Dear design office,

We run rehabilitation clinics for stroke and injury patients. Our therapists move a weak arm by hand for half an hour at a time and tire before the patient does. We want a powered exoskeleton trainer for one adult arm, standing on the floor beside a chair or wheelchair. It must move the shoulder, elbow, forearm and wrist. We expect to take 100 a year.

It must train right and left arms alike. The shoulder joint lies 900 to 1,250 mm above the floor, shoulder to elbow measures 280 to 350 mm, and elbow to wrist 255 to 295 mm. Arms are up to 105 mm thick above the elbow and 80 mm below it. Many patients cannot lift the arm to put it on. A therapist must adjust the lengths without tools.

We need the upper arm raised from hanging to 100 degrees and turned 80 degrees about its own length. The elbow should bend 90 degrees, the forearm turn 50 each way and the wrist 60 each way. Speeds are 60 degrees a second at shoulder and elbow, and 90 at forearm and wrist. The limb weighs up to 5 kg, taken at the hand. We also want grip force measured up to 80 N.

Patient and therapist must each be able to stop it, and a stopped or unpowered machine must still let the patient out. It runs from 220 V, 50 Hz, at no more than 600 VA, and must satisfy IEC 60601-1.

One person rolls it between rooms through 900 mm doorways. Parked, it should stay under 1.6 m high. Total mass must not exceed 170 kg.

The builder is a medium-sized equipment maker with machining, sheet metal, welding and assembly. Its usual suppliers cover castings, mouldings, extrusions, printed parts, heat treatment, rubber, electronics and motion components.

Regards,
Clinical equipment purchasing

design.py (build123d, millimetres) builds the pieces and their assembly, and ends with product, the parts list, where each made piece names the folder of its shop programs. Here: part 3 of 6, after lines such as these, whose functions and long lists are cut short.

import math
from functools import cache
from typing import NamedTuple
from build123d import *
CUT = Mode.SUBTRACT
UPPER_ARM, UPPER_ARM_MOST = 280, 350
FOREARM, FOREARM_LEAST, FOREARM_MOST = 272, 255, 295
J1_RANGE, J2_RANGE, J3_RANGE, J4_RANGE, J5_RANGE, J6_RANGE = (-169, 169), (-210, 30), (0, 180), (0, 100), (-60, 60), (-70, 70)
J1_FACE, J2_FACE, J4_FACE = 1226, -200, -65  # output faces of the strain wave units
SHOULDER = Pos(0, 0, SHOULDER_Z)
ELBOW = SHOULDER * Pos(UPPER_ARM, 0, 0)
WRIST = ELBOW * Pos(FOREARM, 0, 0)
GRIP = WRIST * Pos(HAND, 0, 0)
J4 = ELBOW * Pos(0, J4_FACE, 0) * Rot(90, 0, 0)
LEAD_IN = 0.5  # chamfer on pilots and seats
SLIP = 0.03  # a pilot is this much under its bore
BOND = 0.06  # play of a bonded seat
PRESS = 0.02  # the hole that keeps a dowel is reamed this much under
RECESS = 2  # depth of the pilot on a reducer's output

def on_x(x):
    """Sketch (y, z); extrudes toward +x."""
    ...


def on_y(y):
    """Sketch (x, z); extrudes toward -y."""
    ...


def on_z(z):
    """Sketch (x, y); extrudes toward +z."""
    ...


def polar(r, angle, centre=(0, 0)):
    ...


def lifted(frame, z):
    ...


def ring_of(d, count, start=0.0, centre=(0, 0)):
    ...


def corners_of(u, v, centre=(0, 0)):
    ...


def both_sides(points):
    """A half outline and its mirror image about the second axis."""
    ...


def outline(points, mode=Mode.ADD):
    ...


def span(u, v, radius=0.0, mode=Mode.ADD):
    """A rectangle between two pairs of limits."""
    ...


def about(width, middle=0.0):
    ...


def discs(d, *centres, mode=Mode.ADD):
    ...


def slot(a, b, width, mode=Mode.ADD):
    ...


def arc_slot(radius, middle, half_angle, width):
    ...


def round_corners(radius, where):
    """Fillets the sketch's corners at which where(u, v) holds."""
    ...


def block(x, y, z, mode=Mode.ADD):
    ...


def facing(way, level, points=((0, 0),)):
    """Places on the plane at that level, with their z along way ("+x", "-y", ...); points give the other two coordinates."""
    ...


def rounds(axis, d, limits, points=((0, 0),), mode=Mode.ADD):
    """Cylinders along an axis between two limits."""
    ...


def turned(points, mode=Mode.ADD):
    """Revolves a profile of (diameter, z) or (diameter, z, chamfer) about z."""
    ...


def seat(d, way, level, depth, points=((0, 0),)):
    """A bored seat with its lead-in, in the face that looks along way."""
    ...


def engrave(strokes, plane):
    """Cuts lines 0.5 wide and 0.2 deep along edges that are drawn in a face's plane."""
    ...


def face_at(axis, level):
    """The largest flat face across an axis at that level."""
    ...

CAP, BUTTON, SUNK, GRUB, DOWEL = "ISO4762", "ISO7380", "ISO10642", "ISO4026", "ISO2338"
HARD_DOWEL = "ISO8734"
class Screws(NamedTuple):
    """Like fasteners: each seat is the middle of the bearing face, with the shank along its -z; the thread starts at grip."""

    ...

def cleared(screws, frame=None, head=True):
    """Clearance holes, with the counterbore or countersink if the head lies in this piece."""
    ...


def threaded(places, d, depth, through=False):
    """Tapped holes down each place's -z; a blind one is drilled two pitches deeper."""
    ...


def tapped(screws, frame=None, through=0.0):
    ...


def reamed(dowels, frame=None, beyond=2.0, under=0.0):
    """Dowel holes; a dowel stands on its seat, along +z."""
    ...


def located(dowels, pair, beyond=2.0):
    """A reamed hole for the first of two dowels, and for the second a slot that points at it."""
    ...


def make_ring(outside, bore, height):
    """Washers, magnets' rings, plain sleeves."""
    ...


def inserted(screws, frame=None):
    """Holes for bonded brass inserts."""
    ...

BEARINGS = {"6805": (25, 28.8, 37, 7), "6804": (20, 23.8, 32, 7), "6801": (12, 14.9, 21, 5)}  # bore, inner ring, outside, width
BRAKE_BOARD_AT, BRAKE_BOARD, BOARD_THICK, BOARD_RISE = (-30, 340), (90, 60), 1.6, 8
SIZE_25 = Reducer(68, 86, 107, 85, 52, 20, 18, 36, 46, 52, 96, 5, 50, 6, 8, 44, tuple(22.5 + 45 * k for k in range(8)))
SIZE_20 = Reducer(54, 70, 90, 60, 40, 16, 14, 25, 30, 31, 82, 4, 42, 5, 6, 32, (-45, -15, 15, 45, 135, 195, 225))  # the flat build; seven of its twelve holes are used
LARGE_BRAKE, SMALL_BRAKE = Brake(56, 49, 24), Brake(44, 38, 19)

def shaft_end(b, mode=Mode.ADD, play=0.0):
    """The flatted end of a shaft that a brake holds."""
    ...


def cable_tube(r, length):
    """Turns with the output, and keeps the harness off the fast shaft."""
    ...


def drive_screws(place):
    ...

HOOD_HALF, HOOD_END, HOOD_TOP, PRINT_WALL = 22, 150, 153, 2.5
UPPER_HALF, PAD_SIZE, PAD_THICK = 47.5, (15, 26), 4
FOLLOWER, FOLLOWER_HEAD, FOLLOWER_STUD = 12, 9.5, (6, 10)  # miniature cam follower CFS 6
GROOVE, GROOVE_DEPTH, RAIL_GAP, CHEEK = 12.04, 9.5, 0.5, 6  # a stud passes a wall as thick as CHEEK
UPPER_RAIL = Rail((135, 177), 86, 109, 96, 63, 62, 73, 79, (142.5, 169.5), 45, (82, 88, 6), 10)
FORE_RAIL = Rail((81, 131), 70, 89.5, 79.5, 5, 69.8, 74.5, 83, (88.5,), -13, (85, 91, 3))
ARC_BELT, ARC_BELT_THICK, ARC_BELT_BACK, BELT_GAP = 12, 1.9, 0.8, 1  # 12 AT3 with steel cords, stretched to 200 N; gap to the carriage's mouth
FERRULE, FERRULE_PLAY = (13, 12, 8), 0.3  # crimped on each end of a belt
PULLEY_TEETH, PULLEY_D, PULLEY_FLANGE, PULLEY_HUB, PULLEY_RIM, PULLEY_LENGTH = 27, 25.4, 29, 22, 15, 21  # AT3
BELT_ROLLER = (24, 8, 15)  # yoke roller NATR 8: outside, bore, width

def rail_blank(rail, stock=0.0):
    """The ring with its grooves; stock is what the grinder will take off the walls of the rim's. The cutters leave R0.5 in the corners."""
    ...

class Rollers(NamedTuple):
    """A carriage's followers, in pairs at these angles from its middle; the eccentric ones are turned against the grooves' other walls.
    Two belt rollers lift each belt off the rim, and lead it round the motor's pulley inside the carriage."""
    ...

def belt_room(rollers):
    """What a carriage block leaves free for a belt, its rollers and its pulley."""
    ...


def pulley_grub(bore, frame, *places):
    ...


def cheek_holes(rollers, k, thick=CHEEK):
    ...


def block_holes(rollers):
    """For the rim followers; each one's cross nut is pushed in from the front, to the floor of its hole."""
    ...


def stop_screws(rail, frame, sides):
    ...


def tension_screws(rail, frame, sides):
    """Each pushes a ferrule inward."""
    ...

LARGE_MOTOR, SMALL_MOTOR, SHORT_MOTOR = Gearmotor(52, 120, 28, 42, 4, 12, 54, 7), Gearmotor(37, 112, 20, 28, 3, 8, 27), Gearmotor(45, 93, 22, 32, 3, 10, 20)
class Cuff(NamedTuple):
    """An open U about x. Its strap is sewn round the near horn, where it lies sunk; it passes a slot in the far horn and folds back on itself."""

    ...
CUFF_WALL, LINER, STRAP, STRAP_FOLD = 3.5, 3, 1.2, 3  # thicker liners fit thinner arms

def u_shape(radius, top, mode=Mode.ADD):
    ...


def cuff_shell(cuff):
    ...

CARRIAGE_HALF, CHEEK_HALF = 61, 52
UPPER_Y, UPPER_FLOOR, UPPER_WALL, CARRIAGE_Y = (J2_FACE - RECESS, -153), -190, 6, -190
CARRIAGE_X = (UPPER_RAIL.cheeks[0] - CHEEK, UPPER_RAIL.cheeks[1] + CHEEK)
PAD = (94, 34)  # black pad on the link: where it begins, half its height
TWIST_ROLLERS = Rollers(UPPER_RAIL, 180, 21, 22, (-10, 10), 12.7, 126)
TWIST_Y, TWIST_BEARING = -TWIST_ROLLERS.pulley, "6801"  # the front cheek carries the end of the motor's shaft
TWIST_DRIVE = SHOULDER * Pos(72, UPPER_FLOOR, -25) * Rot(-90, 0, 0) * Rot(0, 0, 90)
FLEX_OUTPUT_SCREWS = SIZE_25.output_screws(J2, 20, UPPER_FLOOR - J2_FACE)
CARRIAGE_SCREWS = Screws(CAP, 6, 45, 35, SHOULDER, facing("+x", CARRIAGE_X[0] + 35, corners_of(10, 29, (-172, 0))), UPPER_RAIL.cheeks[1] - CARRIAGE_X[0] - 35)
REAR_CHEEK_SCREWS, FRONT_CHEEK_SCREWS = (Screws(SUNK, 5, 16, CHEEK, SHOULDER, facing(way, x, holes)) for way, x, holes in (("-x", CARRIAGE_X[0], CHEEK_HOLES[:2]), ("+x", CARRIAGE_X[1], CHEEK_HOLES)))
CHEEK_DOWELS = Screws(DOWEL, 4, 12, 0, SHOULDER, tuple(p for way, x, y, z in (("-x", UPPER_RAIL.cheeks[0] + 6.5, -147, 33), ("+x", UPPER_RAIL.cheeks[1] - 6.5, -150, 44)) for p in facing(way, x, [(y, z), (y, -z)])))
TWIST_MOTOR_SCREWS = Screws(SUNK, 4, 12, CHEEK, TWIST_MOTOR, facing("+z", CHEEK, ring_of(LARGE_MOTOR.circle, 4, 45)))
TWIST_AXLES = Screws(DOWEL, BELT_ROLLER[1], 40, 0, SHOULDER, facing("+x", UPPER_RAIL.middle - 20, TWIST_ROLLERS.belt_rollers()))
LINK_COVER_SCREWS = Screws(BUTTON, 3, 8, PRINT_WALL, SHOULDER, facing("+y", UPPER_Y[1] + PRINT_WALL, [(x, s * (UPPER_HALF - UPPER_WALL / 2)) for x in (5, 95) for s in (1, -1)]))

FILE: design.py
FEEDER_X, FEEDER_Y, FEEDER_Z, FEEDER_WALL = (103.5, 124), -77.2, -34, 2.5  # an arm of the link cover carries the flat cable to the arc in a groove
FEEDER_GROOVE, FEEDER_MOUTH, FEEDER_BEND = 4, (1.8, 1.2), 7  # the cable is pushed in past the lips of the mouth: their gap and depth
TONGUE_END, TONGUE_RADIUS, TONGUE_Z, TONGUE_ROOM, TONGUE_WALL = 156.5, 79.5, (-16.5, 1.5), 4.6, 1.5  # a sleeve, open below, that holds the cable's two folds
TONGUE_BEVEL = 17  # its corner follows the first fold, and clears the length knob when J3 lies on its stop


def upper_outline(inset, end, radius=0.0):
    span((0, end), about(2 * (UPPER_HALF - inset)))
    if radius:
        round_corners(radius, lambda x, z: x > 1)
    Circle(UPPER_HALF - inset)


def pad_outline(over):
    start, half = PAD
    end = UPPER_RAIL.cheeks[0] - 0.5 + over
    outline([(end, half + over), (start - over, half - 7 + over, 16 + over), (start - over, 7 - half - over, 16 + over), (end, -half - over)])


def make_upper_arm_link():
    with BuildPart() as link:
        with BuildSketch(on_y(UPPER_Y[1])):
            upper_outline(0, CARRIAGE_X[0])
        extrude(amount=UPPER_Y[1] - UPPER_Y[0])
        block((CARRIAGE_X[0], UPPER_RAIL.cheeks[0] - 0.2), (UPPER_Y[0], CARRIAGE_Y - 0.2), about(2 * UPPER_HALF))  # lip over the rear cheek
        with BuildSketch(on_y(UPPER_Y[1])):
            upper_outline(UPPER_WALL, CARRIAGE_X[0] - 10, 6.5)
        extrude(amount=UPPER_Y[1] - UPPER_FLOOR, mode=CUT)
        with BuildSketch(on_y(UPPER_Y[0] + 1.5)):
            pad_outline(2)
        extrude(amount=1.5, mode=CUT)
        seat(SIZE_25.output, "-y", UPPER_Y[0], RECESS)
        rounds("y", 30, UPPER_Y, mode=CUT)
        cleared(FLEX_OUTPUT_SCREWS, SHOULDER)
        tapped(CARRIAGE_SCREWS, through=10)
        for screws in (LINK_COVER_SCREWS, drive_screws(TWIST_DRIVE)):
            tapped(screws, SHOULDER)
    return link.part


def make_link_pad():
    with BuildPart() as pad:
        with BuildSketch(on_y(UPPER_Y[0] + 1.5)):
            pad_outline(0)
        extrude(amount=PAD_THICK)
    return pad.part


def feeder_outline(width):
    """The flat cable's way from the link up to the tongue, that wide."""
    half = width / 2
    outline([(UPPER_Y[1], FEEDER_Z - half), (FEEDER_Y + half, FEEDER_Z - half, FEEDER_BEND + half), (FEEDER_Y + half, TONGUE_Z[0] + 0.5),
             (FEEDER_Y - half, TONGUE_Z[0] + 0.5), (FEEDER_Y - half, FEEDER_Z + half, FEEDER_BEND - half), (UPPER_Y[1], FEEDER_Z + half)])


def tongue_outline(thick, top):
    Circle(TONGUE_RADIUS + thick / 2)
    Circle(TONGUE_RADIUS - thick / 2, mode=CUT)
    span((-2 * TONGUE_RADIUS, 0), (TONGUE_Z[0], top), mode=Mode.INTERSECT)


def tongue(limits, inset, mode=Mode.ADD):
    """The tongue between two limits along the arm, that much inside its skin."""
    top = TONGUE_Z[1]
    with BuildPart() as sleeve:
        with BuildSketch(on_x(limits[0])):
            tongue_outline(TONGUE_ROOM + 2 * (TONGUE_WALL - inset), top - inset)
        extrude(amount=limits[1] - limits[0])
        split(bisect_by=Plane((FEEDER_X[0], 0, top - TONGUE_BEVEL), z_dir=(-1, 0, 1)).offset(-inset), keep=Keep.BOTTOM)
    add(sleeve.part, mode=mode)


def make_link_cover():
    """Closes the link, hoods the J3 motor and leads the harness to the arc."""
    back, end, floor, (gap, lip) = UPPER_Y[1], CARRIAGE_X[0] - 4.5, FEEDER_X[0] + FEEDER_WALL, FEEDER_MOUTH
    with BuildPart() as cover:
        with BuildSketch(on_y(back + PRINT_WALL)):
            upper_outline(0, end)
        extrude(amount=PRINT_WALL)
        with BuildSketch(on_x(FEEDER_X[0])):
            feeder_outline(FEEDER_GROOVE + 2 * FEEDER_WALL)
        extrude(amount=FEEDER_X[1] - FEEDER_X[0])
        tongue((FEEDER_X[0], TONGUE_END), 0)
        for wall, mode in ((0, Mode.ADD), (PRINT_WALL, CUT)):
            with BuildPart(mode=mode):
                half, start = LARGE_MOTOR.d / 2 + 3.5 - wall, CARRIAGE_X[0] - LARGE_MOTOR.length - 22 + wall
                with BuildSketch(on_x(start)):
                    span((back - wall, TWIST_Y), about(2 * half))
                    discs(2 * half, (TWIST_Y, 0))
                    span((back - 20, back - wall), about(3 * half), mode=CUT)
                extrude(amount=end - start + wall)
                fillet([e for e in face_at("x", start).edges() if e.center().Y > back + 1], 12 - wall)
        for width, limit in ((FEEDER_GROOVE, FEEDER_X[1] - lip), (gap, FEEDER_X[1])):
            with BuildSketch(on_x(floor)):
                feeder_outline(width)
            extrude(amount=limit - floor, mode=CUT)
        tongue((floor, TONGUE_END - TONGUE_WALL), TONGUE_WALL, CUT)
        cleared(LINK_COVER_SCREWS)
    return cover.part


def twist_outline(end, half):
    outline([(CARRIAGE_Y, -half, 12), (end, -half, 3), (end, half, 3), (CARRIAGE_Y, half, 12)])


def twist_cheek(k):
    with BuildSketch(on_x((CARRIAGE_X[0], UPPER_RAIL.cheeks[1])[k])) as plate:
        twist_outline(-77, CHEEK_HALF)
        Circle(UPPER_RAIL.track - 6.5, mode=CUT)
    extrude(plate.sketch, amount=CHEEK)
    cheek_holes(TWIST_ROLLERS, k)
    located(CHEEK_DOWELS, (2 * k, 2 * k + 1))


def make_rear_cheek():
    with BuildPart() as cheek:
        twist_cheek(0)
        seat(LARGE_MOTOR.pilot, "-x", CARRIAGE_X[0], CHEEK, [(TWIST_Y, 0)])
        cleared(REAR_CHEEK_SCREWS)
        cleared(CARRIAGE_SCREWS)
        cleared(TWIST_MOTOR_SCREWS, SHOULDER)
    return cheek.part


def make_front_cheek():
    with BuildPart() as cheek:
        twist_cheek(1)
        _, _, outside, width = BEARINGS[TWIST_BEARING]
        seat(outside, "-x", UPPER_RAIL.cheeks[1], width, [(TWIST_Y, 0)])
        rounds("x", outside - 2.5, (UPPER_RAIL.cheeks[1], CARRIAGE_X[1]), [(TWIST_Y, 0)], CUT)
        cleared(FRONT_CHEEK_SCREWS)
    return cheek.part


def make_j3_carriage_block():
    rail, (rear, front) = UPPER_RAIL, UPPER_RAIL.cheeks
    with BuildPart() as carriage:
        with BuildSketch(on_x(rear)):
            twist_outline(-80, CARRIAGE_HALF)
            outline(TWIST_ROLLERS.facets(), CUT)
            slot((TWIST_Y, 0), (-rail.rim, 0), PULLEY_FLANGE + 3, CUT)
            span((-184, -148), about(40), 7, CUT)
        extrude(amount=front - rear)
        for x in (rear, rail.belts[1] - BELT_ROLLER[2] / 2):
            extrude(on_x(x) * belt_room(TWIST_ROLLERS), amount=BELT_ROLLER[2] + RAIL_GAP, mode=CUT)
        block_holes(TWIST_ROLLERS)
        reamed(TWIST_AXLES, under=PRESS)
        cleared(CARRIAGE_SCREWS)
        for screws in (REAR_CHEEK_SCREWS, FRONT_CHEEK_SCREWS):
            tapped(screws)
        reamed(CHEEK_DOWELS, under=PRESS)
    return carriage.part


# ================================================================ upper rail, cuff and length slide (frame SHOULDER)
class Rod(NamedTuple):
    """A rod of the length slide. A slit ear of the slide block clamps it over two diameters; the elbow bracket runs on it in plain bushes."""

    d: float
    z: float
    length: float
    bushes: tuple  # how far each begins from the bracket's nose

    @property
    def seat(self):
        return (SLIDE_NECK, SLIDE_NECK + 2 * self.d)

    @property
    def side(self):
        return 1 if self.z > 0 else -1

    @property
    def nose(self):
        """Where the elbow bracket begins on it, in the frame ELBOW."""
        return self.seat[1] + EAR_GAP - UPPER_ARM

    def screws(self):
        start, end = self.seat
        heads = facing("+z" if self.side > 0 else "-z", self.z + self.side * (EAR_HALF - 5), [(start + k * (end - start) / 4, ROD_SCREW_Y) for k in (1, 3)])
        return Screws(CAP, 5, 14, EAR_HALF - 5 + SLIT / 2, SHOULDER, heads, 5)

    def bush_places(self):
        return [p for x in self.bushes for p in facing("+x", self.nose + x, [(ROD_Y, self.z)])]


SLIDE_END = 203
SLIDE_Y, SLIDE_NECK, SLIDE_GROOVE = (-90, -66), CARRIAGE_X[1] + 5.5, (-32.5, -14)
MAIN_ROD, STEADY_ROD = Rod(16, -44.5, 136, (0, 21.5)), Rod(12, 42.5, 107, (0,))  # the steady rod is short, so that the forearm's carriage passes it
RODS, ROD_Y, BUSH_WALL, BUSH_LENGTH = (MAIN_ROD, STEADY_ROD), -79, 1, 12
ROD_SCREW_Y, EAR_Y, EAR_HALF, EAR_GAP, SLIT = -91, -97.5, 12, 0.5, 1.6
LUG_Y, LUG_LOW, LUG_X, WEB_LOW, WEB_THICK = -68, -40, 160, 6, 6  # the lug carries the slide, the web its lead screw
LEAD_AT, LEAD_D, LEAD_PITCH, LEAD_TUBE, LEAD_END = (-77, 16), 10, 2, 14, 231  # Tr 10 x 2, which locks itself
KNOB_X, KNOB_D, KNOB_PIN_X = (104, 116), 28, 129
UPPER_CUFF = Cuff(UPPER_RAIL.x, 62, 22, about(25, UPPER_RAIL.middle), (59, 32))
CUFF_TABS, TAB_THICK = [(76, a) for a in (245, 300, 350)], 6
TROUGH, TROUGH_ENDS, TROUGH_SLIT, TROUGH_OUTLET = 84, (2, 21), 75, (67.5, 200)  # the harness rolls in it
UPPER_TRAVEL = UPPER_ARM_MOST - UPPER_ARM
UPPER_STOP_SCREWS, UPPER_TENSIONERS = (screws(UPPER_RAIL, SHOULDER, (-1, 1)) for screws in (stop_screws, tension_screws))
LEAD = SHOULDER * facing("+x", 0, [LEAD_AT])[0]
SLIDE_SCREWS = Screws(CAP, 5, 20, 10, SHOULDER, facing("-x", UPPER_RAIL.x[1] - 10, [(-75, z) for z in (30.5, 0.5, -13, -27)]), UPPER_RAIL.x[1] - 10 - UPPER_RAIL.x[0])
SLIDE_DOWELS = Screws(DOWEL, 4, 12, 0, SHOULDER, facing("+x", UPPER_RAIL.x[1] - 6, [(-83.5, 6), (-82, -20)]))
UPPER_CUFF_SCREWS = Screws(CAP, 4, 12, TAB_THICK, SHOULDER, facing("+x", UPPER_RAIL.x[1], [polar(*tab) for tab in CUFF_TABS]))
KNOB_PIN = Screws(DOWEL, 3, 16, 0, LEAD, facing("+x", -8, [(0, KNOB_PIN_X)]))


def arc_lug(limits, low, tabs=()):
    """What stands inside the upper arc, between two limits along it."""
    rail = UPPER_RAIL
    with BuildSketch() as room:
        Circle(rail.inside + 0.1)
        span((-2 * rail.inside, LUG_Y), (low, 200), 2, CUT)
        for radius, angle in tabs:
            slot(polar(radius, angle), polar(radius + 20, angle), 16, CUT)
        offset(amount=-4.5)  # in and out again, which leaves a cutter's radius in each corner
        offset(amount=4.5)
    with BuildSketch(on_x(limits[0])) as lug:
        Circle(rail.inside + 1)
        add(room.sketch, mode=CUT)
        span(about(200), (rail.top, 200), mode=CUT)
    extrude(lug.sketch, amount=limits[1] - limits[0])

def upper_rail_blank(stock=0.0):
    rail = UPPER_RAIL
    with BuildPart() as blank:
        add(rail_blank(rail, stock))
        arc_lug((rail.x[0], LUG_X), WEB_LOW)
        arc_lug((LUG_X, rail.x[1] - TAB_THICK), LUG_LOW)
        arc_lug((rail.x[1] - TAB_THICK, rail.x[1]), LUG_LOW, CUFF_TABS)
        block(rail.x, about(2 * rail.hook), (40, rail.top), CUT)
        rounds("x", LEAD_TUBE + 0.5, (rail.x[0] + WEB_THICK, rail.x[1]), [LEAD_AT], CUT)
        rounds("x", LEAD_D + 0.1, rail.x, [LEAD_AT], CUT)
        cleared(SLIDE_SCREWS)
        cleared(UPPER_CUFF_SCREWS)
        located(SLIDE_DOWELS, (0, 1))
    return blank.part


def make_upper_arm_arc():
    with BuildPart() as rail:
        add(upper_rail_blank())
        tapped(UPPER_STOP_SCREWS)
    return rail.part


def make_upper_arm_cuff():
    """Between its shell and the arc lies a slit trough for the harness."""
    (start, end), floor, shell = UPPER_CUFF.x, LUG_X - 0.3, UPPER_CUFF.radius + CUFF_WALL
    with BuildPart() as cuff:
        cuff_shell(UPPER_CUFF)
        with BuildSketch(on_x(start)):
            Circle(UPPER_RAIL.inside - 0.3)
            u_shape(shell - 1, 100, CUT)
            span((-100, 0), (TROUGH_ENDS[0], 100), mode=CUT)
            span((0, 100), (TROUGH_ENDS[1], 100), mode=CUT)
        extrude(amount=floor - start)
        with BuildSketch(on_x(start + PRINT_WALL)):
            Circle(TROUGH)
            u_shape(shell, 100, CUT)
        extrude(amount=floor - start - 2 * PRINT_WALL, mode=CUT)
        with BuildSketch(on_x(start)):
            Circle(TROUGH)
            Circle(TROUGH_SLIT, mode=CUT)
        extrude(amount=PRINT_WALL, mode=CUT)
        with BuildSketch(on_x(floor)):
            arc_slot(*TROUGH_OUTLET, 8, 3.4)
        extrude(amount=-PRINT_WALL, mode=CUT)
        with BuildSketch(on_x(floor)):
            for radius, angle in CUFF_TABS:
                slot(polar(radius - 7, angle), polar(radius, angle), 12)
        extrude(amount=end - TAB_THICK - floor)
        inserted(UPPER_CUFF_SCREWS)
    return cuff.part


def ear_outline(rod):
    span((EAR_Y, SLIDE_Y[1]), about(2 * EAR_HALF, rod.z), 3)


def slide_block_blank():
    start = UPPER_RAIL.x[1]
    with BuildPart() as slide:
        with BuildSketch(on_x(start)):
            span(SLIDE_Y, (MAIN_ROD.z, STEADY_ROD.z))
            for rod in RODS:
                ear_outline(rod)
            round_corners(2.7, lambda y, z: abs(y - SLIDE_Y[0]) < 0.01)
        extrude(amount=SLIDE_END - start)
        for rod in RODS:
            with BuildSketch(on_x(SLIDE_END)):
                ear_outline(rod)
            extrude(amount=rod.seat[1] - SLIDE_END)
        with BuildSketch(on_x(start)):  # the neck passes inside the carriage and its nuts
            Circle(150)
            Circle(UPPER_RAIL.track - 7.2, mode=CUT)
        extrude(amount=SLIDE_NECK - start, mode=CUT)
        for rod in RODS:
            rounds("x", rod.d, (start, rod.seat[1]), [(ROD_Y, rod.z)], CUT)
        rounds("x", LEAD_TUBE + 0.5, (start, SLIDE_END), [LEAD_AT], CUT)
        block((SLIDE_END - 3, SLIDE_END), (EAR_Y, SLIDE_Y[1]), SLIDE_GROOVE, CUT)  # way for the harness
        with BuildSketch(on_x(start)):
            span(about(20, SLIDE_Y[1] + 8), about(SLIDE_GROOVE[1] - SLIDE_GROOVE[0] + 4, sum(SLIDE_GROOVE) / 2 + 2), 4.2)
        extrude(amount=SLIDE_END - start, mode=CUT)
        tapped(SLIDE_SCREWS)
        reamed(SLIDE_DOWELS, under=PRESS)
    return slide.part


def make_slide_block():
    with BuildPart() as slide:
        add(slide_block_blank())
        for rod in RODS:
            cleared(rod.screws())
            tapped(rod.screws())
            block(rod.seat, (EAR_Y, ROD_Y), about(SLIT, rod.z), CUT)
    return slide.part


def make_rod(rod):
    with BuildPart() as shaft:
        turned([(0, 0), (rod.d, 0, LEAD_IN), (rod.d, rod.length, 1), (0, rod.length)])
    return shaft.part


def make_bush(rod):
    return make_ring(rod.d + 2 * BUSH_WALL + 0.04, rod.d + 0.04, BUSH_LENGTH)


def make_lead_screw():
    """Its collar bears on the arc's web; its head stops it in the nut."""
    web, d, head = UPPER_RAIL.x[0] + WEB_THICK, LEAD_D - 0.05, LEAD_END - 7
    with BuildPart() as screw:
        turned([(0, KNOB_X[0] + 4), (d, KNOB_X[0] + 4, LEAD_IN), (d, web), (LEAD_TUBE, web), (LEAD_TUBE, web + 2.8), (d, web + 2.8), (d, head), (12, head), (12, head + 4.8), (0, head + 4.8)])
        reamed(KNOB_PIN, under=PRESS)
    return screw.part


def make_lead_nut():
    """A closed tube with a stud."""
    start, shoulder = UPPER_RAIL.x[0] + WEB_THICK + 3, LEAD_END - 7 - UPPER_TRAVEL
    with BuildPart() as nut:
        turned([(LEAD_D + 0.05, start), (LEAD_TUBE, start, LEAD_IN), (LEAD_TUBE, LEAD_END), (8, LEAD_END), (8, LEAD_END + 7, 0.6), (0, LEAD_END + 7), (0, LEAD_END - 2), (12.1, LEAD_END - 2), (12.1, shoulder), (LEAD_D + 0.05, shoulder)])
    return nut.part


def make_length_knob():
    (start, end), web = KNOB_X, UPPER_RAIL.x[0] - 0.25
    with BuildPart() as knob:
        turned([(0, start), (KNOB_D, start, 1.5), (KNOB_D, end, 0.5), (16, end), (16, web), (LEAD_D, web), (LEAD_D, start + 3.5), (0, start + 3.5)])
        rounds("z", 4, KNOB_X, ring_of(KNOB_D + 2, 12), CUT)
        reamed(KNOB_PIN)
    return knob.part


# ================================================================ elbow (frame ELBOW)
# The drive is built flat, for the side change turns it inward
BRACKET_RADIUS, BRACKET_START, BRACKET_CHIN = 48, SLIDE_END - UPPER_ARM, (16, -60, 30)
BRACKET_Y = (J4_FACE - SIZE_20.seat, J4_FACE - 3)
BEND_D, BEND_WEB, BEND_CAP, CAP_EDGE, CAP_CIRCLE, CAP_SEAM = 100, (50.5, 53.5), (96, 62), -8, 70, 24
BEND_STATOR, BEND_ROTOR = (74, 33, 14), (55, 49, 35, 10)  # diameter, level, length; diameter, bore, level, length
BEND_RING_TOP, CUP_FLOOR, CUP_BORE = 47.3, 36, 46  # the brake hangs inside the rotor
BEND_LEAD_HOLES, BRAKE_LEAD_HOLE = [polar(28.4, a) for a in (160, 200)], polar(18, 205)
BEND_READER_ANGLE, READER_LEAD = 210, (-49.5, -28)
ELBOW_STOP, BUFFER = 40, (10, 6)  # a sleeved pin in a closed groove of the forearm link
DUCT_X, DUCT_Z, DUCT_WINDOW, WINDOW_EDGE = (-91, -26), (-56.5, 28), ((-35, -10), (-22, 25)), ((45, -2), 128)
DUCT_EAR = (14, 5)  # two ears of the duct lie under the cap, on its screws
TICK_STEP, TICK_LENGTH = 5, 5
ROD_CHANNEL, CHANNEL_START = STEADY_ROD.d + 0.6, STEADY_ROD.nose + BUSH_LENGTH + 2.5  # the steady rod lies open in it, and the upper arm's length is read at the rod's tip
BEND_DRIVE = ELBOW * Pos(-64, BRACKET_Y[0], -4) * Rot(90, 0, 0)
ELBOW_PIN = Screws(HARD_DOWEL, 6, 16, 0, ELBOW, facing("+y", BRACKET_Y[1] - 9.5, [(-ELBOW_STOP, 0)]))
BEND_FLANGE_SCREWS = Screws(CAP, 4, 35, 24, J4, facing("+z", SIZE_20.seat + 24, SIZE_20.bolts()), BEND_WEB[1] - SIZE_20.seat - 24)
BEND_ROTOR_SCREWS = Screws(SUNK, 3, 10, CUP_FLOOR - SIZE_20.end - 1, J4, facing("+z", CUP_FLOOR, ring_of(SIZE_20.hub_circle, 4, 45)))
BEND_BRAKE_SCREWS = SMALL_BRAKE.hanging_screws(SUNK, 8, J4, BEND_WEB[0], BEND_WEB[1] - BEND_WEB[0], 0)
BEND_CAP_SCREWS = Screws(SUNK, 3, 14, BEND_CAP[1] - BEND_WEB[1], J4, facing("+z", BEND_CAP[1], [polar(CAP_CIRCLE / 2, a) for a in (0, 90, 270)]))


def upper_ticks():
    tip = SLIDE_NECK + STEADY_ROD.length - UPPER_ARM
    return [Edge.make_line((tip - t, BRACKET_Y[0] + 0.5), (tip - t, ROD_Y - ROD_CHANNEL / 2 - 1.2)) for t in range(0, UPPER_TRAVEL, TICK_STEP)]


def elbow_bracket_blank():
    (low, high), (chin, bottom, radius) = (rod.nose for rod in RODS), BRACKET_CHIN
    under, over = (rod.z - rod.side * (EAR_HALF + 1.5) for rod in RODS)  # room for the slide block's ears
    boss, land, top = high + BUSH_LENGTH, STEADY_ROD.z, STEADY_ROD.z + EAR_HALF - 1
    with BuildPart() as bracket:
        with BuildSketch(on_y(BRACKET_Y[1])):
            Circle(BRACKET_RADIUS)
            span(about(2 * BRACKET_RADIUS), (land, top), mode=CUT)
            outline([(BRACKET_START, under), (low, under, 2.2), (low, MAIN_ROD.z - EAR_HALF - 1, 2), (chin, bottom, radius), polar(BRACKET_RADIUS, -30), (0, land),
                     (boss, land, 2.2), (boss, top, 1), (high, top, 1), (high, over, 2.2), (BRACKET_START, over)])
        extrude(amount=BRACKET_Y[1] - BRACKET_Y[0])
        seat(SIZE_20.body, "-y", BRACKET_Y[0], BRACKET_Y[1] - BRACKET_Y[0])
        with BuildSketch(on_y(BRACKET_Y[1])):  # way for the output encoder's lead
            slot(polar(SIZE_20.body / 2 - 3, BEND_READER_ANGLE), READER_LEAD, 6)
        extrude(amount=6, mode=CUT)
        rounds("y", 5.5, BRACKET_Y, [READER_LEAD], CUT)
        reamed(ELBOW_PIN, under=PRESS)
        for screws in (BEND_FLANGE_SCREWS, drive_screws(BEND_DRIVE)):
            tapped(screws, ELBOW)
    return bracket.part


def make_elbow_bracket():
    main, steady = RODS
    with BuildPart() as bracket:
        add(elbow_bracket_blank())
        rounds("x", main.d + 2 * BUSH_WALL, (main.nose, main.nose + main.bushes[-1] + BUSH_LENGTH), [(ROD_Y, main.z)], CUT)
        rounds("x", main.d + 0.5, (main.nose, BRACKET_RADIUS), [(ROD_Y, main.z)], CUT)
        rounds("x", steady.d + 2 * BUSH_WALL, (steady.nose, steady.nose + BUSH_LENGTH + 6), [(ROD_Y, steady.z)], CUT)
        with BuildSketch(on_z(steady.z)):
            span((CHANNEL_START, BRACKET_RADIUS), about(ROD_CHANNEL, ROD_Y), 3.2)
        extrude(amount=-ROD_CHANNEL / 2, mode=CUT)
        engrave(upper_ticks(), on_z(steady.z))
        rounds("x", LEAD_TUBE + 0.5, (BRACKET_START, LEAD_END - UPPER_ARM), [LEAD_AT], CUT)
        threaded(facing("-x", LEAD_END - UPPER_ARM, [LEAD_AT]), 8, 9)
    return bracket.part


def turned_j4_housing():
    r, (stator, level, length) = SIZE_20, BEND_STATOR
    with BuildPart() as housing:
        turned([(stator, r.back, LEAD_IN), (r.flange, r.back), (r.flange, r.seat + 0.3, LEAD_IN), (BEND_D, r.seat + 0.3, LEAD_IN), (BEND_D, BEND_WEB[1], 1.5), (26, BEND_WEB[1], LEAD_IN), (26, BEND_WEB[0]),
                (stator - 10, BEND_WEB[0]), (stator - 10, level + length), (stator, level + length)])
    return housing.part


def make_j4_housing():
    with BuildPart() as housing:
        add(turned_j4_housing())
        cleared(BEND_FLANGE_SCREWS)
        cleared(BEND_BRAKE_SCREWS)
        tapped(BEND_CAP_SCREWS, through=BEND_WEB[1] - BEND_STATOR[1] - BEND_STATOR[2])
        rounds("z", 7, BEND_WEB, BEND_LEAD_HOLES, CUT)
        rounds("z", 4.5, BEND_WEB, [BRAKE_LEAD_HOLE], CUT)
    return housing.part


def turned_j4_rotor_shaft():
    r, face, (_, bore, level, _) = SIZE_20, SIZE_20.end + 1, BEND_ROTOR
    with BuildPart() as shaft:
        spigot, way = r.bore + 8 - SLIP, r.tube + 1
        turned([(way, face - 3, 0.3), (spigot, face - 3, LEAD_IN), (spigot, face), (bore + 3, face, 0.3), (bore + 3, level), (bore - BOND, level), (bore - BOND, BEND_RING_TOP, 0.3), (way, BEND_RING_TOP, 0.3)])
    return shaft.part


def make_j4_rotor_shaft():
    """A cup that carries the magnets, round the brake's journal."""
    with BuildPart() as shaft:
        add(turned_j4_rotor_shaft())
        with BuildSketch(on_z(CUP_FLOOR)):
            Circle(CUP_BORE / 2)
            shaft_end(SMALL_BRAKE, CUT)
        extrude(amount=BEND_RING_TOP, mode=CUT)
        cleared(BEND_ROTOR_SCREWS)
    return shaft.part


def make_j4_cable_tube():
    return cable_tube(SIZE_20, BEND_RING_TOP - 2)


def make_j4_cap():
    (d, top), floor = BEND_CAP, BEND_WEB[1]
    with BuildPart() as cap:
        with BuildSketch(on_z(floor)):
            Circle(d / 2)
            span((-d, CAP_EDGE), about(2 * d), mode=CUT)
        extrude(amount=top - floor)
        chamfer(face_at("z", top).edges(), 1)
        with BuildSketch(on_z(floor)):  # room for the harness
            slot((CAP_EDGE - 10, 0), (0, 0), 26)
        extrude(amount=top - floor - PRINT_WALL, mode=CUT)
        with BuildSketch(on_z(floor)):
            duct_ears(0.2)
        extrude(amount=DUCT_EAR[1], mode=CUT)
        engrave([cap_seam()], on_z(top))
        cleared(BEND_CAP_SCREWS)
    return cap.part


def duct_ears(play=0.0):
    for side in (1, -1):
        slot((2 * CAP_EDGE, side * CAP_CIRCLE / 2), (0, side * CAP_CIRCLE / 2), DUCT_EAR[0] + 2 * play)


def cap_seam():
    return Edge.make_three_point_arc(*(polar(CAP_SEAM, a) for a in (-70, 0, 70)))


def make_elbow_duct():
    """Covers the J4 drive and the harness's loop, and leads the harness into the elbow's cap."""
    back, lid, front = BRACKET_Y[0] - 0.3, J4_FACE - BEND_WEB[1], J4_FACE - BEND_CAP[1]
    with BuildPart() as duct:
        with BuildSketch(on_y(back)):
            span(DUCT_X, DUCT_Z, 3)
        extrude(amount=back - front)
        rounds("y", BEND_D + 1, (lid, back), mode=CUT)
        with BuildSketch(on_y(lid)):
            Circle(BEND_CAP[0] / 2)
            span((CAP_EDGE - 0.3, BEND_D), about(2 * BEND_D), mode=CUT)
        extrude(amount=lid - front)
        with BuildSketch(on_y(back)):
            span((DUCT_X[0] + PRINT_WALL, DUCT_X[1] - PRINT_WALL), (DUCT_Z[0] + PRINT_WALL, DUCT_Z[1] - PRINT_WALL), 1)
            span((DUCT_X[1] - 10, 0), about(36))
        extrude(amount=back - front - PRINT_WALL, mode=CUT)
        with BuildSketch(on_y(lid)):
            duct_ears()
            Circle(BEND_CAP[0] / 2, mode=Mode.INTERSECT)
        extrude(amount=DUCT_EAR[1])
        block((DUCT_X[0], DUCT_X[0] + PRINT_WALL), (back - 26, back), (DUCT_Z[0] + PRINT_WALL, SLIDE_GROOVE[1]), CUT)  # way for the flat cable
        block((DUCT_X[0], MAIN_ROD.nose), (EAR_Y - EAR_GAP, back), (DUCT_Z[0], MAIN_ROD.z), CUT)
        with BuildSketch(on_y(front + 1)):
            span(*DUCT_WINDOW, 1)
            discs(WINDOW_EDGE[1], WINDOW_EDGE[0], mode=CUT)
        extrude(amount=1, mode=CUT)
        cleared(BEND_CAP_SCREWS, ELBOW, head=False)
    return duct.part


# ================================================================ forearm link, length slide and J5 (frame ELBOW)
BAR_Z, BAR_END, BAR_HUB, BAR_HEEL = (11, 42), FORE_RAIL.x[1], BRACKET_RADIUS, (56, -5)
BAR_Y = (J4_FACE - RECESS, -55)
CLAMP_X, CLAMP_TOP, CLAMP_LEAN, BAR_PLAY = (76, BAR_END), 53, (20, 6), 0.1  # lean: from that height, by that much
CLAMP_FRONT = -107.5
NUT_AT, NUT_TONGUE, NUT_HEAD, NUT_STEP = [(80.5, 22), (98, 22)], 8, 14, 5.5
FORE_TRAVEL = (FOREARM_LEAST - FOREARM, FOREARM_MOST - FOREARM)
WHEEL_X, WHEEL_D = (85, 93), 35  # a thumb wheel on a fixed M8 rod sets the length, and locks itself
SPINDLE_AT, SPINDLE_LENGTH, EAR = (-85.5, 36), 65, (6, -93, 30)  # the link's ear that holds the rod: thickness, y, z
WHEEL_SLOT = (*((sum(WHEEL_X) / 2, SPINDLE_AT[0] + s * (WHEEL_D / 2 - 2.2)) for s in (1, -1)), WHEEL_X[1] - WHEEL_X[0] + 0.2)
ROLL_HALF, ROLL_PLATES, ROLL_BOTTOM = 45, (60, FORE_RAIL.cheeks[1] + FOLLOWER_STUD[1]), -192
ROLL_ROLLERS = Rollers(FORE_RAIL, 270, 19, 17, (0,), 8.6, 159)
ROLL_MOTOR_Z, ROLL_BOSS_TOP = -ROLL_ROLLERS.pulley, -104  # above that the rear plate is thin, and passes the slide's rods
BELT_FLOOR, ROLL_MOTOR_X = FORE_RAIL.cheeks[0] + BELT_ROLLER[2] + 2 * RAIL_GAP, 102
ROLL_MOTOR = ELBOW * facing("-x", ROLL_MOTOR_X, [(0, ROLL_MOTOR_Z)])[0]
ROLL_PULLEY = Pos(0, 0, ROLL_MOTOR_X - FORE_RAIL.belts[0] - PULLEY_RIM / 2)
SHIELD_THICK, SHIELD_END, SHIELD_TOP, SHIELD_CORNER = 2, 260, CLAMP_TOP - 1, 8  # it ends at this angle, which the cuff's horn never passes
SENSOR, SENSOR_NOSE, SENSOR_REACH, SENSOR_CIRCLE = (37, 36), 24, 11.5, 32
ROLL_SENSOR = ELBOW * facing("-x", ROLL_PLATES[0], [(0, ROLL_MOTOR_Z)])[0]
CARRIAGE_PAD = (122, -131)
ARC_RELIEF = (11, 6, 70)  # lightens the arc under each side groove: width, depth, half angle
SENSOR_LEAD = (29, -156)

BEND_OUTPUT_SCREWS = SIZE_20.output_screws(J4, 14, 4.5, 5.5)
NUT_SCREWS = Screws(BUTTON, 5, 50, BAR_Y[0] - BAR_PLAY - CLAMP_FRONT, ELBOW, facing("-y", CLAMP_FRONT, NUT_AT))
CLAMP_SCREWS = Screws(CAP, 6, 20, 7, ELBOW, facing("+z", FORE_RAIL.top + 7, [(107, -74.5), (116.8, -80.5)]), CLAMP_TOP - FORE_RAIL.top - 7)
CLAMP_DOWEL = Screws(DOWEL, 4, 12, 0, ELBOW, facing("+z", FORE_RAIL.top - 6, [(98.5, -74.5)]))
FORE_STOP_SCREW, FORE_TENSIONER = (screws(FORE_RAIL, ELBOW, (1,)) for screws in (stop_screws, tension_screws))
SHIELD_SCREWS = Screws(SUNK, 3, 8, SHIELD_THICK, ELBOW, facing("+y", BAR_Y[1] + SHIELD_THICK, [(x, 47) for x in (92, 118)]))
ROLL_HOLES = corners_of(37.5, 15, (0, -131))
REAR_PLATE_SCREWS = Screws(SUNK, 5, 16, CHEEK, ELBOW, facing("-x", FORE_RAIL.cheeks[0] - CHEEK, ROLL_HOLES))
FRONT_PLATE_SCREWS = Screws(CAP, 5, 20, FOLLOWER_STUD[1], ELBOW, facing("+x", ROLL_PLATES[1], ROLL_HOLES))
ROLL_DOWELS = Screws(DOWEL, 4, 12, 0, ELBOW, tuple(p for way, x, z in (("-x", FORE_RAIL.cheeks[0] + 6.5, -104), ("+x", FORE_RAIL.cheeks[1] - 6, -131)) for p in facing(way, x, [(37.5, z), (-37.5, z)])))
ROLL_AXLES = Screws(DOWEL, BELT_ROLLER[1], 30, 0, ELBOW, facing("+x", FORE_RAIL.x[0] + 0.5, ROLL_ROLLERS.belt_rollers()))
ROLL_MOTOR_SCREWS = Screws(SUNK, 3, 12, ROLL_MOTOR_X - BELT_FLOOR, ROLL_MOTOR, facing("+z", ROLL_MOTOR_X - BELT_FLOOR, ring_of(SMALL_MOTOR.circle, 4, 45)))
ROLL_GRUB = pulley_grub(SMALL_MOTOR.shaft, ROLL_MOTOR, ROLL_PULLEY)
SENSOR_SCREWS = Screws(CAP, 3, 20, 15, ROLL_SENSOR, facing("-z", -15, ring_of(SENSOR_CIRCLE, 2)), FORE_RAIL.cheeks[0] - ROLL_PLATES[0] - 15)


def scale_ticks():
    """The forearm's length is read at the clamp block's edge."""
    edge = CLAMP_X[0] + CLAMP_LEAN[1] * (BAR_Z[1] - CLAMP_LEAN[0]) / (CLAMP_TOP - CLAMP_LEAN[0])
    return [Edge.make_line((edge + t, BAR_Z[1] - 0.5), (edge + t, BAR_Z[1] - TICK_LENGTH)) for t in range(FORE_TRAVEL[0], FORE_TRAVEL[1] + 1, TICK_STEP)]


def make_forearm_link():
    lower = (NUT_AT[0][0] + FORE_TRAVEL[0], NUT_AT[0][1]), (NUT_AT[1][0] + FORE_TRAVEL[1], NUT_AT[1][1])
    (heel, low), (thick, reach, ear_low), turn = BAR_HEEL, EAR, J4_RANGE[1] / 2
    with BuildPart() as link:
        with BuildSketch(on_y(BAR_Y[1])):
            outline([(0, low), (heel, low, 3), (heel, BAR_Z[0], 4.5), (BAR_END, BAR_Z[0], 2), (BAR_END, BAR_Z[1]), (0, BAR_Z[1])])
            Circle(BAR_HUB)
            round_corners(4.5, lambda x, z: 0 < x < BAR_HUB and (abs(z - low) < 0.01 or abs(z - BAR_Z[1]) < 0.01))
            slot(*lower, NUT_TONGUE, CUT)
            Circle(12, mode=CUT)
        extrude(amount=BAR_Y[1] - BAR_Y[0])
        block((BAR_END - thick, BAR_END), (reach, BAR_Y[0]), (ear_low, BAR_Z[1]))
        threaded(facing("+x", BAR_END, [SPINDLE_AT]), 8, thick, True)
        with BuildSketch(on_y(BAR_Y[1])):
            slot(*lower, NUT_HEAD)
        extrude(amount=NUT_STEP, mode=CUT)
        with BuildSketch(on_y(BAR_Y[1])):  # way for the harness, under the surface
            span((0, heel), about(6.5))
        extrude(amount=6.5, mode=CUT)
        with BuildSketch(on_y(BAR_Y[0])):  # the ends of this groove stop J4
            arc_slot(ELBOW_STOP, 180 - turn, turn + 0.3, BUFFER[0] + 1)
        extrude(amount=-BUFFER[1] - 0.5, mode=CUT)
        seat(SIZE_20.output, "-y", BAR_Y[0], RECESS)
        cleared(BEND_OUTPUT_SCREWS, ELBOW)
        engrave(scale_ticks(), on_y(BAR_Y[0]))
    return link.part


def make_spindle():
    with BuildPart() as rod:
        turned([(0, -SPINDLE_LENGTH), (8, -SPINDLE_LENGTH, 0.6), (8, 0), (0, 0)])
    return rod.part


def make_thumb_wheel():
    width = WHEEL_X[1] - WHEEL_X[0]
    with BuildPart() as wheel:
        turned([(8, 0), (WHEEL_D, 0, 1.5), (WHEEL_D, width, 1.5), (8, width)])
        rounds("z", 2.5, (0, width), ring_of(WHEEL_D + 1, 24), CUT)
    return wheel.part


def make_slot_nut():
    """Keeps the bar in its channel; its ends stop the slide."""
    with BuildPart() as nut:
        with BuildSketch(on_y(BAR_Y[1] - 0.4)):
            slot(*NUT_AT, NUT_HEAD - 0.4)
        extrude(amount=NUT_STEP - 0.4 - BAR_PLAY)
        with BuildSketch(on_y(BAR_Y[1] - 0.4)):
            slot(*NUT_AT, NUT_TONGUE - 0.06)
        extrude(amount=BAR_Y[1] - BAR_Y[0] - 0.4 + BAR_PLAY)
        tapped(NUT_SCREWS, through=BAR_Y[1] - BAR_Y[0])
    return nut.part


def make_clamp_block():
    (rear, front), (knee, lean), (thick, reach, ear_low), (y, z) = CLAMP_X, CLAMP_LEAN, EAR, SPINDLE_AT
    with BuildPart() as clamp:
        with BuildSketch(on_y(BAR_Y[1])):
            outline([(rear, FORE_RAIL.top), (front, FORE_RAIL.top), (front, CLAMP_TOP, 9), (rear + lean, CLAMP_TOP), (rear, knee)])
        extrude(amount=BAR_Y[1] - CLAMP_FRONT)
        block((0, 200), (BAR_Y[0] - BAR_PLAY, BAR_Y[1]), (BAR_Z[0], BAR_Z[1] + BAR_PLAY), CUT)
        with BuildSketch(on_y(BAR_Y[0])):  # the link's ear runs in this pocket
            span((BAR_END - thick - FORE_TRAVEL[1] - 4.5, 200), (ear_low - 0.5, BAR_Z[1] + BAR_PLAY), 4.2)
        extrude(amount=BAR_Y[0] - reach + 0.5, mode=CUT)
        with BuildSketch(on_z(CLAMP_TOP)):  # room for the thumb
            span((rear + lean + 1, WHEEL_X[1] + 14), (y - WHEEL_D / 2 - 2, BAR_Y[0] + 2), 5)
        extrude(amount=-7, mode=CUT)
        with BuildSketch(on_z(CLAMP_TOP)):
            slot(*WHEEL_SLOT)
        extrude(amount=z - WHEEL_D / 2 - 0.5 - CLAMP_TOP, mode=CUT)
        rounds("x", 8.5, (rear, WHEEL_X[1] + 8), [SPINDLE_AT], CUT)
        with BuildSketch(on_z(FORE_RAIL.top)):  # holds the belt's fixed end
            span(about(FERRULE[0] + 2 * FERRULE_PLAY, FORE_RAIL.belts[0]), (-FORE_RAIL.anchor, FERRULE[1] + FERRULE_PLAY - FORE_RAIL.anchor), 2.2)
        extrude(amount=FERRULE[2] + FERRULE_PLAY, mode=CUT)
        block(about(FERRULE[0] + 2 * FERRULE_PLAY, FORE_RAIL.belts[0]), (CLAMP_FRONT, FERRULE[1] / 2 - FORE_RAIL.anchor), (0, FORE_RAIL.top + ARC_BELT_THICK + FERRULE_PLAY), CUT)
        cleared(NUT_SCREWS)
        cleared(CLAMP_SCREWS)
        tapped(SHIELD_SCREWS)
        reamed(CLAMP_DOWEL)
    return clamp.part


def make_cuff_shield():
    """A smooth wall from the clamp block down round the turning cuff, which leaves no edge for its horn to close on."""
    outside, (rear, front) = -BAR_Y[1], FORE_RAIL.x
    with BuildPart() as shield:
        with BuildSketch(on_x(rear)):
            u_shape(outside, SHIELD_TOP)
            u_shape(outside - SHIELD_THICK, SHIELD_TOP + 1, CUT)
            outline([(0, 0), polar(2 * outside, SHIELD_END), (-2 * outside, -2 * outside), (-2 * outside, 2 * outside), (0, 2 * outside)], Mode.INTERSECT)
        extrude(amount=front - rear)
        fillet(face_at("z", SHIELD_TOP).edges().filter_by(Axis.Y), SHIELD_CORNER)
        cleared(SHIELD_SCREWS)
    return shield.part


def fore_rail_blank(stock=0.0):
    rail, (width, depth, half_angle) = FORE_RAIL, ARC_RELIEF
    with BuildPart() as blank:
        add(rail_blank(rail, stock))
        for x in (rail.x[0] + GROOVE_DEPTH, rail.x[1] - GROOVE_DEPTH - depth):
            with BuildSketch(on_x(x)):
                arc_slot(rail.track, ROLL_ROLLERS.middle, half_angle, width)
            extrude(amount=depth, mode=CUT)
    return blank.part


def make_forearm_arc():
    with BuildPart() as rail:
        add(fore_rail_blank())
        for screws in (CLAMP_SCREWS, FORE_STOP_SCREW):
            tapped(screws, ELBOW)
        reamed(CLAMP_DOWEL, under=PRESS)
    return rail.part


def roll_outline(bottom, top=None):
    upper = [(ROLL_HALF, -72, 4), (*polar(FORE_RAIL.inside - 2, 303), 0)] if top is None else [(ROLL_HALF, top)]
    outline(both_sides([(24, bottom, 14), (ROLL_HALF, -156, 10), *upper]))
    if top is None:
        Circle(FORE_RAIL.inside, mode=CUT)
    discs(9, SENSOR_LEAD, mode=CUT)


def roll_hollow(half, top, mode=Mode.ADD):
    """Room for the J5 motor and the encoder's lead, inside the screws."""
    outline(both_sides([(22, ROLL_BOTTOM + 12, 8), (40, -155, 5.5), (half, -148, 4), (half, top, 7)]), mode)


def make_rear_plate():
    """Thin at its sides, which pass the elbow."""
    face, back = FORE_RAIL.cheeks[0], FORE_RAIL.cheeks[0] - CHEEK
    with BuildPart() as plate:
        with BuildSketch(on_x(back)):
            roll_outline(ROLL_BOTTOM)
        extrude(amount=CHEEK)
        with BuildSketch(on_x(ROLL_PLATES[0])):
            outline(both_sides([(21, ROLL_BOTTOM + 4, 10), (21, -140, 6), (13, -130, 6), (13, ROLL_BOSS_TOP, 4)]))
        extrude(amount=back - ROLL_PLATES[0])
        seat(SENSOR_NOSE, "-x", ROLL_PLATES[0], face - ROLL_PLATES[0], [(0, ROLL_MOTOR_Z)])
        cheek_holes(ROLL_ROLLERS, 0)
        cleared(REAR_PLATE_SCREWS)
        cleared(SENSOR_SCREWS, ELBOW)
        located(ROLL_DOWELS, (0, 1))
    return plate.part


def make_front_plate():
    thick = ROLL_PLATES[1] - FORE_RAIL.cheeks[1]
    with BuildPart() as plate:
        with BuildSketch(on_x(FORE_RAIL.cheeks[1])):
            roll_outline(ROLL_BOTTOM + 8)
            roll_hollow(25, -106, CUT)
        extrude(amount=thick)
        cheek_holes(ROLL_ROLLERS, 1, thick)
        cleared(FRONT_PLATE_SCREWS)
        cleared(DECK_SCREWS)
        located(ROLL_DOWELS, (2, 3), 5)
    return plate.part


def make_j5_carriage_block():
    rail, (rear, front) = FORE_RAIL, FORE_RAIL.cheeks
    with BuildPart() as carriage:
        with BuildSketch(on_x(rear)):
            roll_outline(ROLL_BOTTOM + 8, -60)
            outline(ROLL_ROLLERS.facets(), CUT)
        extrude(amount=front - rear)
        with BuildSketch(on_x(rear)):
            add(belt_room(ROLL_ROLLERS))
            span(about(62), (-148, -98), 7)
            discs(SMALL_MOTOR.circle + 12, (0, ROLL_MOTOR_Z))  # room to sink the motor's screws
        extrude(amount=BELT_FLOOR - rear, mode=CUT)
        with BuildSketch(on_x(front)):
            roll_hollow(31, -110)
        extrude(amount=ROLL_MOTOR_X - front, mode=CUT)
        seat(SMALL_MOTOR.pilot, "+x", ROLL_MOTOR_X, ROLL_MOTOR_X - BELT_FLOOR, [(0, ROLL_MOTOR_Z)])
        with BuildSketch(on_y(-ROLL_HALF + 1.5)):
            span(about(PAD_SIZE[0] + 0.4, CARRIAGE_PAD[0]), about(PAD_SIZE[1] + 0.4, CARRIAGE_PAD[1]), 3.2)
        extrude(amount=1.5, mode=CUT)
        block_holes(ROLL_ROLLERS)
        cleared(ROLL_MOTOR_SCREWS, ELBOW)
        for screws in (REAR_PLATE_SCREWS, FRONT_PLATE_SCREWS):
            tapped(screws)
        reamed(ROLL_DOWELS, under=PRESS)
        reamed(ROLL_AXLES, under=PRESS)
    return carriage.part


def make_j5_encoder():
    d, length = SENSOR
    with BuildPart() as sensor:
        turned([(0, -SENSOR_REACH), (SENSOR_NOSE - SLIP, -SENSOR_REACH, LEAD_IN), (SENSOR_NOSE - SLIP, 0), (d, 0), (d, length, 1.5), (0, length)])
        tapped(SENSOR_SCREWS)
    return sensor.part


# ================================================================ forearm housing, J6 and grip (frame WRIST)
DECK_TOP, DECK_THICK, DECK_HALF, DECK_START = -67, 6, 52, ROLL_PLATES[1] - FOREARM
RIBS, RIB_BOTTOM, RIB_END, DECK_WALL, WALL_BOTTOM = (37, 44), -84, 38, 16, -101
KEEL_Z, KEEL_X = (RIB_BOTTOM - 9, RIB_BOTTOM), (-32, RIB_END)
HULL_HALF, HULL_NOSE, HULL_CHIN, HULL_BOTTOM, HULL_EDGE = 55, 122, -192, -208, 12
MOTOR_PLATE, PLATE_ROOM, PLATE_FLOOR = (56, 14), 42, 5  # the J6 gearmotor hangs on it and drives the wrist shaft directly
DISC, DISC_Z = 92, (-66, -58)
WRIST_SHAFT, WRIST_BORE, WRIST_END, WRIST_STOP = 20, SHORT_MOTOR.shaft, KEEL_Z[0] - 8, 38
WIRE_WAY, WIRE_RADIUS = 9, 31  # for the load cell's lead and its plug
CRANK_Z, RISER_X, CRANK_HALF = (-35, -25), (22, 62), 20
COLLAR, COLLAR_RING, COLLAR_TOP, GRIP_D, GRIP_TOP = 53, (56, 5), 2, 45, 157
CORE_D, CORE_TOP, CORE_FLAT = 37, 148, 5
CELL, CELL_Z, CELL_HOLES = 12.7, (24, 104), ((29, 44), (84, 99))  # 80 mm beam load cell
CELL_POCKET = 26  # wider and longer than the cell, which lightens the grip
CELL_STOP = 0.6  # it bends 0.4 at its rated load
FORE_CUFF, CUFF_BASE = Cuff((-190, -98), 48, -4, (-169, -144), (48, 40)), ((-120, -58), 25, -45)
CUFF_NOTCH = (-143, -14)  # ahead of the shield the cuff has no near wall, which would pass the forearm link
CLIP_X, CLIP_Y, CLIP_TOP, CLIP_FOOT, CLIP_WAY = (-130, -121), (-7, 14), -55, 2.5, -61  # holds the harness down on the deck
DECK_HOLE, NOSE_POCKET = -100, 3.5
GRIP_BOARD, GRIP_BOARD_HOLES, GRIP_BOARD_Z = (50, 44), corners_of(21, 18), DECK_TOP - DECK_THICK - 6
GRIP_PLUGS = [(0, 15), (0, -15)]  # harness, load cell

WRIST_MOTOR = lifted(WRIST, KEEL_Z[0] - MOTOR_PLATE[1])
GRIP_BOARD_PLACE = WRIST * Pos(76, 0, GRIP_BOARD_Z) * Rot(180, 0, 0)
DECK_DRIVES = [WRIST * Pos(-68, y, DECK_TOP - DECK_THICK) * Rot(180, 0, 90) for y in (14, -14)]
DECK_SCREWS = Screws(SUNK, 5, 20, FOLLOWER_STUD[1], ELBOW, facing("-x", FORE_RAIL.cheeks[1], [(13, -80), (-13, -80), (37, -93), (-37, -93)]))
KEEL_SCREWS = Screws(CAP, 4, 16, 9, WRIST, facing("-z", KEEL_Z[0], corners_of(27, sum(RIBS) / 2, (3, 0))))
KEEL_DOWELS = Screws(DOWEL, 4, 12, 0, WRIST, facing("+z", RIB_BOTTOM - 6, [(-10, sum(RIBS) / 2), (15, -sum(RIBS) / 2)]))
WRIST_MOTOR_SCREWS = Screws(SUNK, 3, 12, PLATE_FLOOR, WRIST_MOTOR, facing("+z", PLATE_FLOOR, ring_of(SHORT_MOTOR.circle, 4, 45)))
MOTOR_PLATE_SCREWS = Screws(CAP, 4, 20, MOTOR_PLATE[1] - 2, WRIST_MOTOR, facing("-z", 2, corners_of(22.5, 22.5)), 2)

WRIST_PIN = Screws(DOWEL, 4, 12, 0, WRIST, facing("+z", DISC_Z[1] - 12, [(-WRIST_STOP, 0)]))
CRANK_SCREWS = Screws(CAP, 5, 35, 27, WRIST, facing("+z", DISC_Z[1] + 27, [(28, 13), (28, -13), (39.5, 10.5), (39.5, -10.5)]), 6)
POST_FOOT_SCREWS = Screws(SUNK, 5, 20, CRANK_Z[1] - CRANK_Z[0], GRIP, facing("-z", CRANK_Z[0], [(0, 16), (0, -16), (16, 0)]))
CELL_SCREWS = Screws(CAP, 4, 16, 6, GRIP, facing("-x", -CELL / 2 - 6, [(0, z) for z in CELL_HOLES[0]]), 7)
BAR_SCREWS = Screws(CAP, 4, 16, 6, GRIP, facing("+x", CELL / 2 + 6, [(0, z) for z in CELL_HOLES[1]]), 7)
HULL_SCREWS = Screws(SUNK, 3, 12, DECK_THICK, WRIST, facing("+z", DECK_TOP, [(x, y) for x in (-100, 58) for y in (-48, 48)]))
FORE_CUFF_SCREWS = Screws(CAP, 4, 16, 10.5, WRIST, facing("+z", DECK_TOP + 10.5, [(x, y) for x in (-104, -74) for y in (-18, 18)]), 20)
CLIP_SCREW = Screws(CAP, 3, 8, CLIP_FOOT, WRIST, facing("+z", DECK_TOP + CLIP_FOOT, [(CLIP_X[1] - 3.5, 10)]))
GRIP_BOARD_SCREWS = Screws(CAP, 3, 6, BOARD_THICK, GRIP_BOARD_PLACE, facing("+z", BOARD_THICK, GRIP_BOARD_HOLES))


def nosed(start, half):
    """Plan of the forearm housing, that far from its middle line."""
    centre = HULL_NOSE - HULL_HALF
    span((start, centre), about(2 * half))
    discs(2 * half, (centre, 0))


def make_deck():
    under, (_, _, outside, width) = DECK_TOP - DECK_THICK, BEARINGS["6804"]
    with BuildPart() as deck:
        with BuildSketch(on_z(under)):
            nosed(DECK_START, DECK_HALF)
        extrude(amount=DECK_THICK)
        with BuildSketch(on_z(under)):  # the nose bears no load, and is thinned from below
            outline([(RIB_END + 4, -43, 7), (HULL_NOSE - 7, -43, 42), (HULL_NOSE - 7, 43, 42), (RIB_END + 4, 43, 7)])
        extrude(amount=NOSE_POCKET, mode=CUT)
        with BuildSketch(on_z(under)):
            span((DECK_START, RIB_END), about(2 * RIBS[1]), 3)
            span((DECK_START + DECK_WALL, RIB_END + 20), about(2 * RIBS[0]), 7, CUT)
        extrude(amount=RIB_BOTTOM - under)
        with BuildSketch(on_z(RIB_BOTTOM)):
            span((DECK_START, DECK_START + DECK_WALL), about(2 * RIBS[1]), 3)
        extrude(amount=WALL_BOTTOM - RIB_BOTTOM)
        rounds("z", outside + 12, (under - 4, under))
        rounds("z", 8, (GRIP_BOARD_Z, under + NOSE_POCKET), [(p.position.X, p.position.Y) for p in GRIP_BOARD_SCREWS.seen_from(WRIST)])
        seat(outside, "+z", DECK_TOP, width)
        rounds("z", outside - 4, (RIB_BOTTOM, DECK_TOP), mode=CUT)
        with BuildSketch(on_z(DECK_TOP)):  # the ends of this groove stop J6
            arc_slot(WRIST_STOP, 180, J6_RANGE[1] + 1, 5)
        extrude(amount=-3.5, mode=CUT)
        with BuildSketch(on_z(DECK_TOP)):
            slot((DECK_HOLE - 6, 0), (DECK_HOLE + 1, 0), 11)
            arc_slot(WIRE_RADIUS, 0, J6_RANGE[1] + 1, WIRE_WAY)
        extrude(amount=-DECK_THICK, mode=CUT)
        cleared(HULL_SCREWS)
        for screws in (FORE_CUFF_SCREWS, *(drive_screws(place) for place in DECK_DRIVES)):
            tapped(screws, WRIST, DECK_THICK)
        for screws in (DECK_SCREWS, KEEL_SCREWS, GRIP_BOARD_SCREWS, CLIP_SCREW):
            tapped(screws, WRIST)
        reamed(KEEL_DOWELS, under=PRESS)
    return deck.part


def make_keel():
    """Carries the lower wrist bearing and the J6 motor."""
    (_, _, outside, width), thick = BEARINGS["6804"], KEEL_Z[1] - KEEL_Z[0]
    with BuildPart() as keel:
        with BuildSketch(on_z(KEEL_Z[0])):
            span(KEEL_X, about(2 * RIBS[1]), 4)
            Circle(outside / 2 - 2, mode=CUT)
        extrude(amount=thick)
        tapped(MOTOR_PLATE_SCREWS, WRIST, thick)
        seat(outside, "-z", KEEL_Z[0], width)
        cleared(KEEL_SCREWS)
        located(KEEL_DOWELS, (0, 1), 4)
    return keel.part
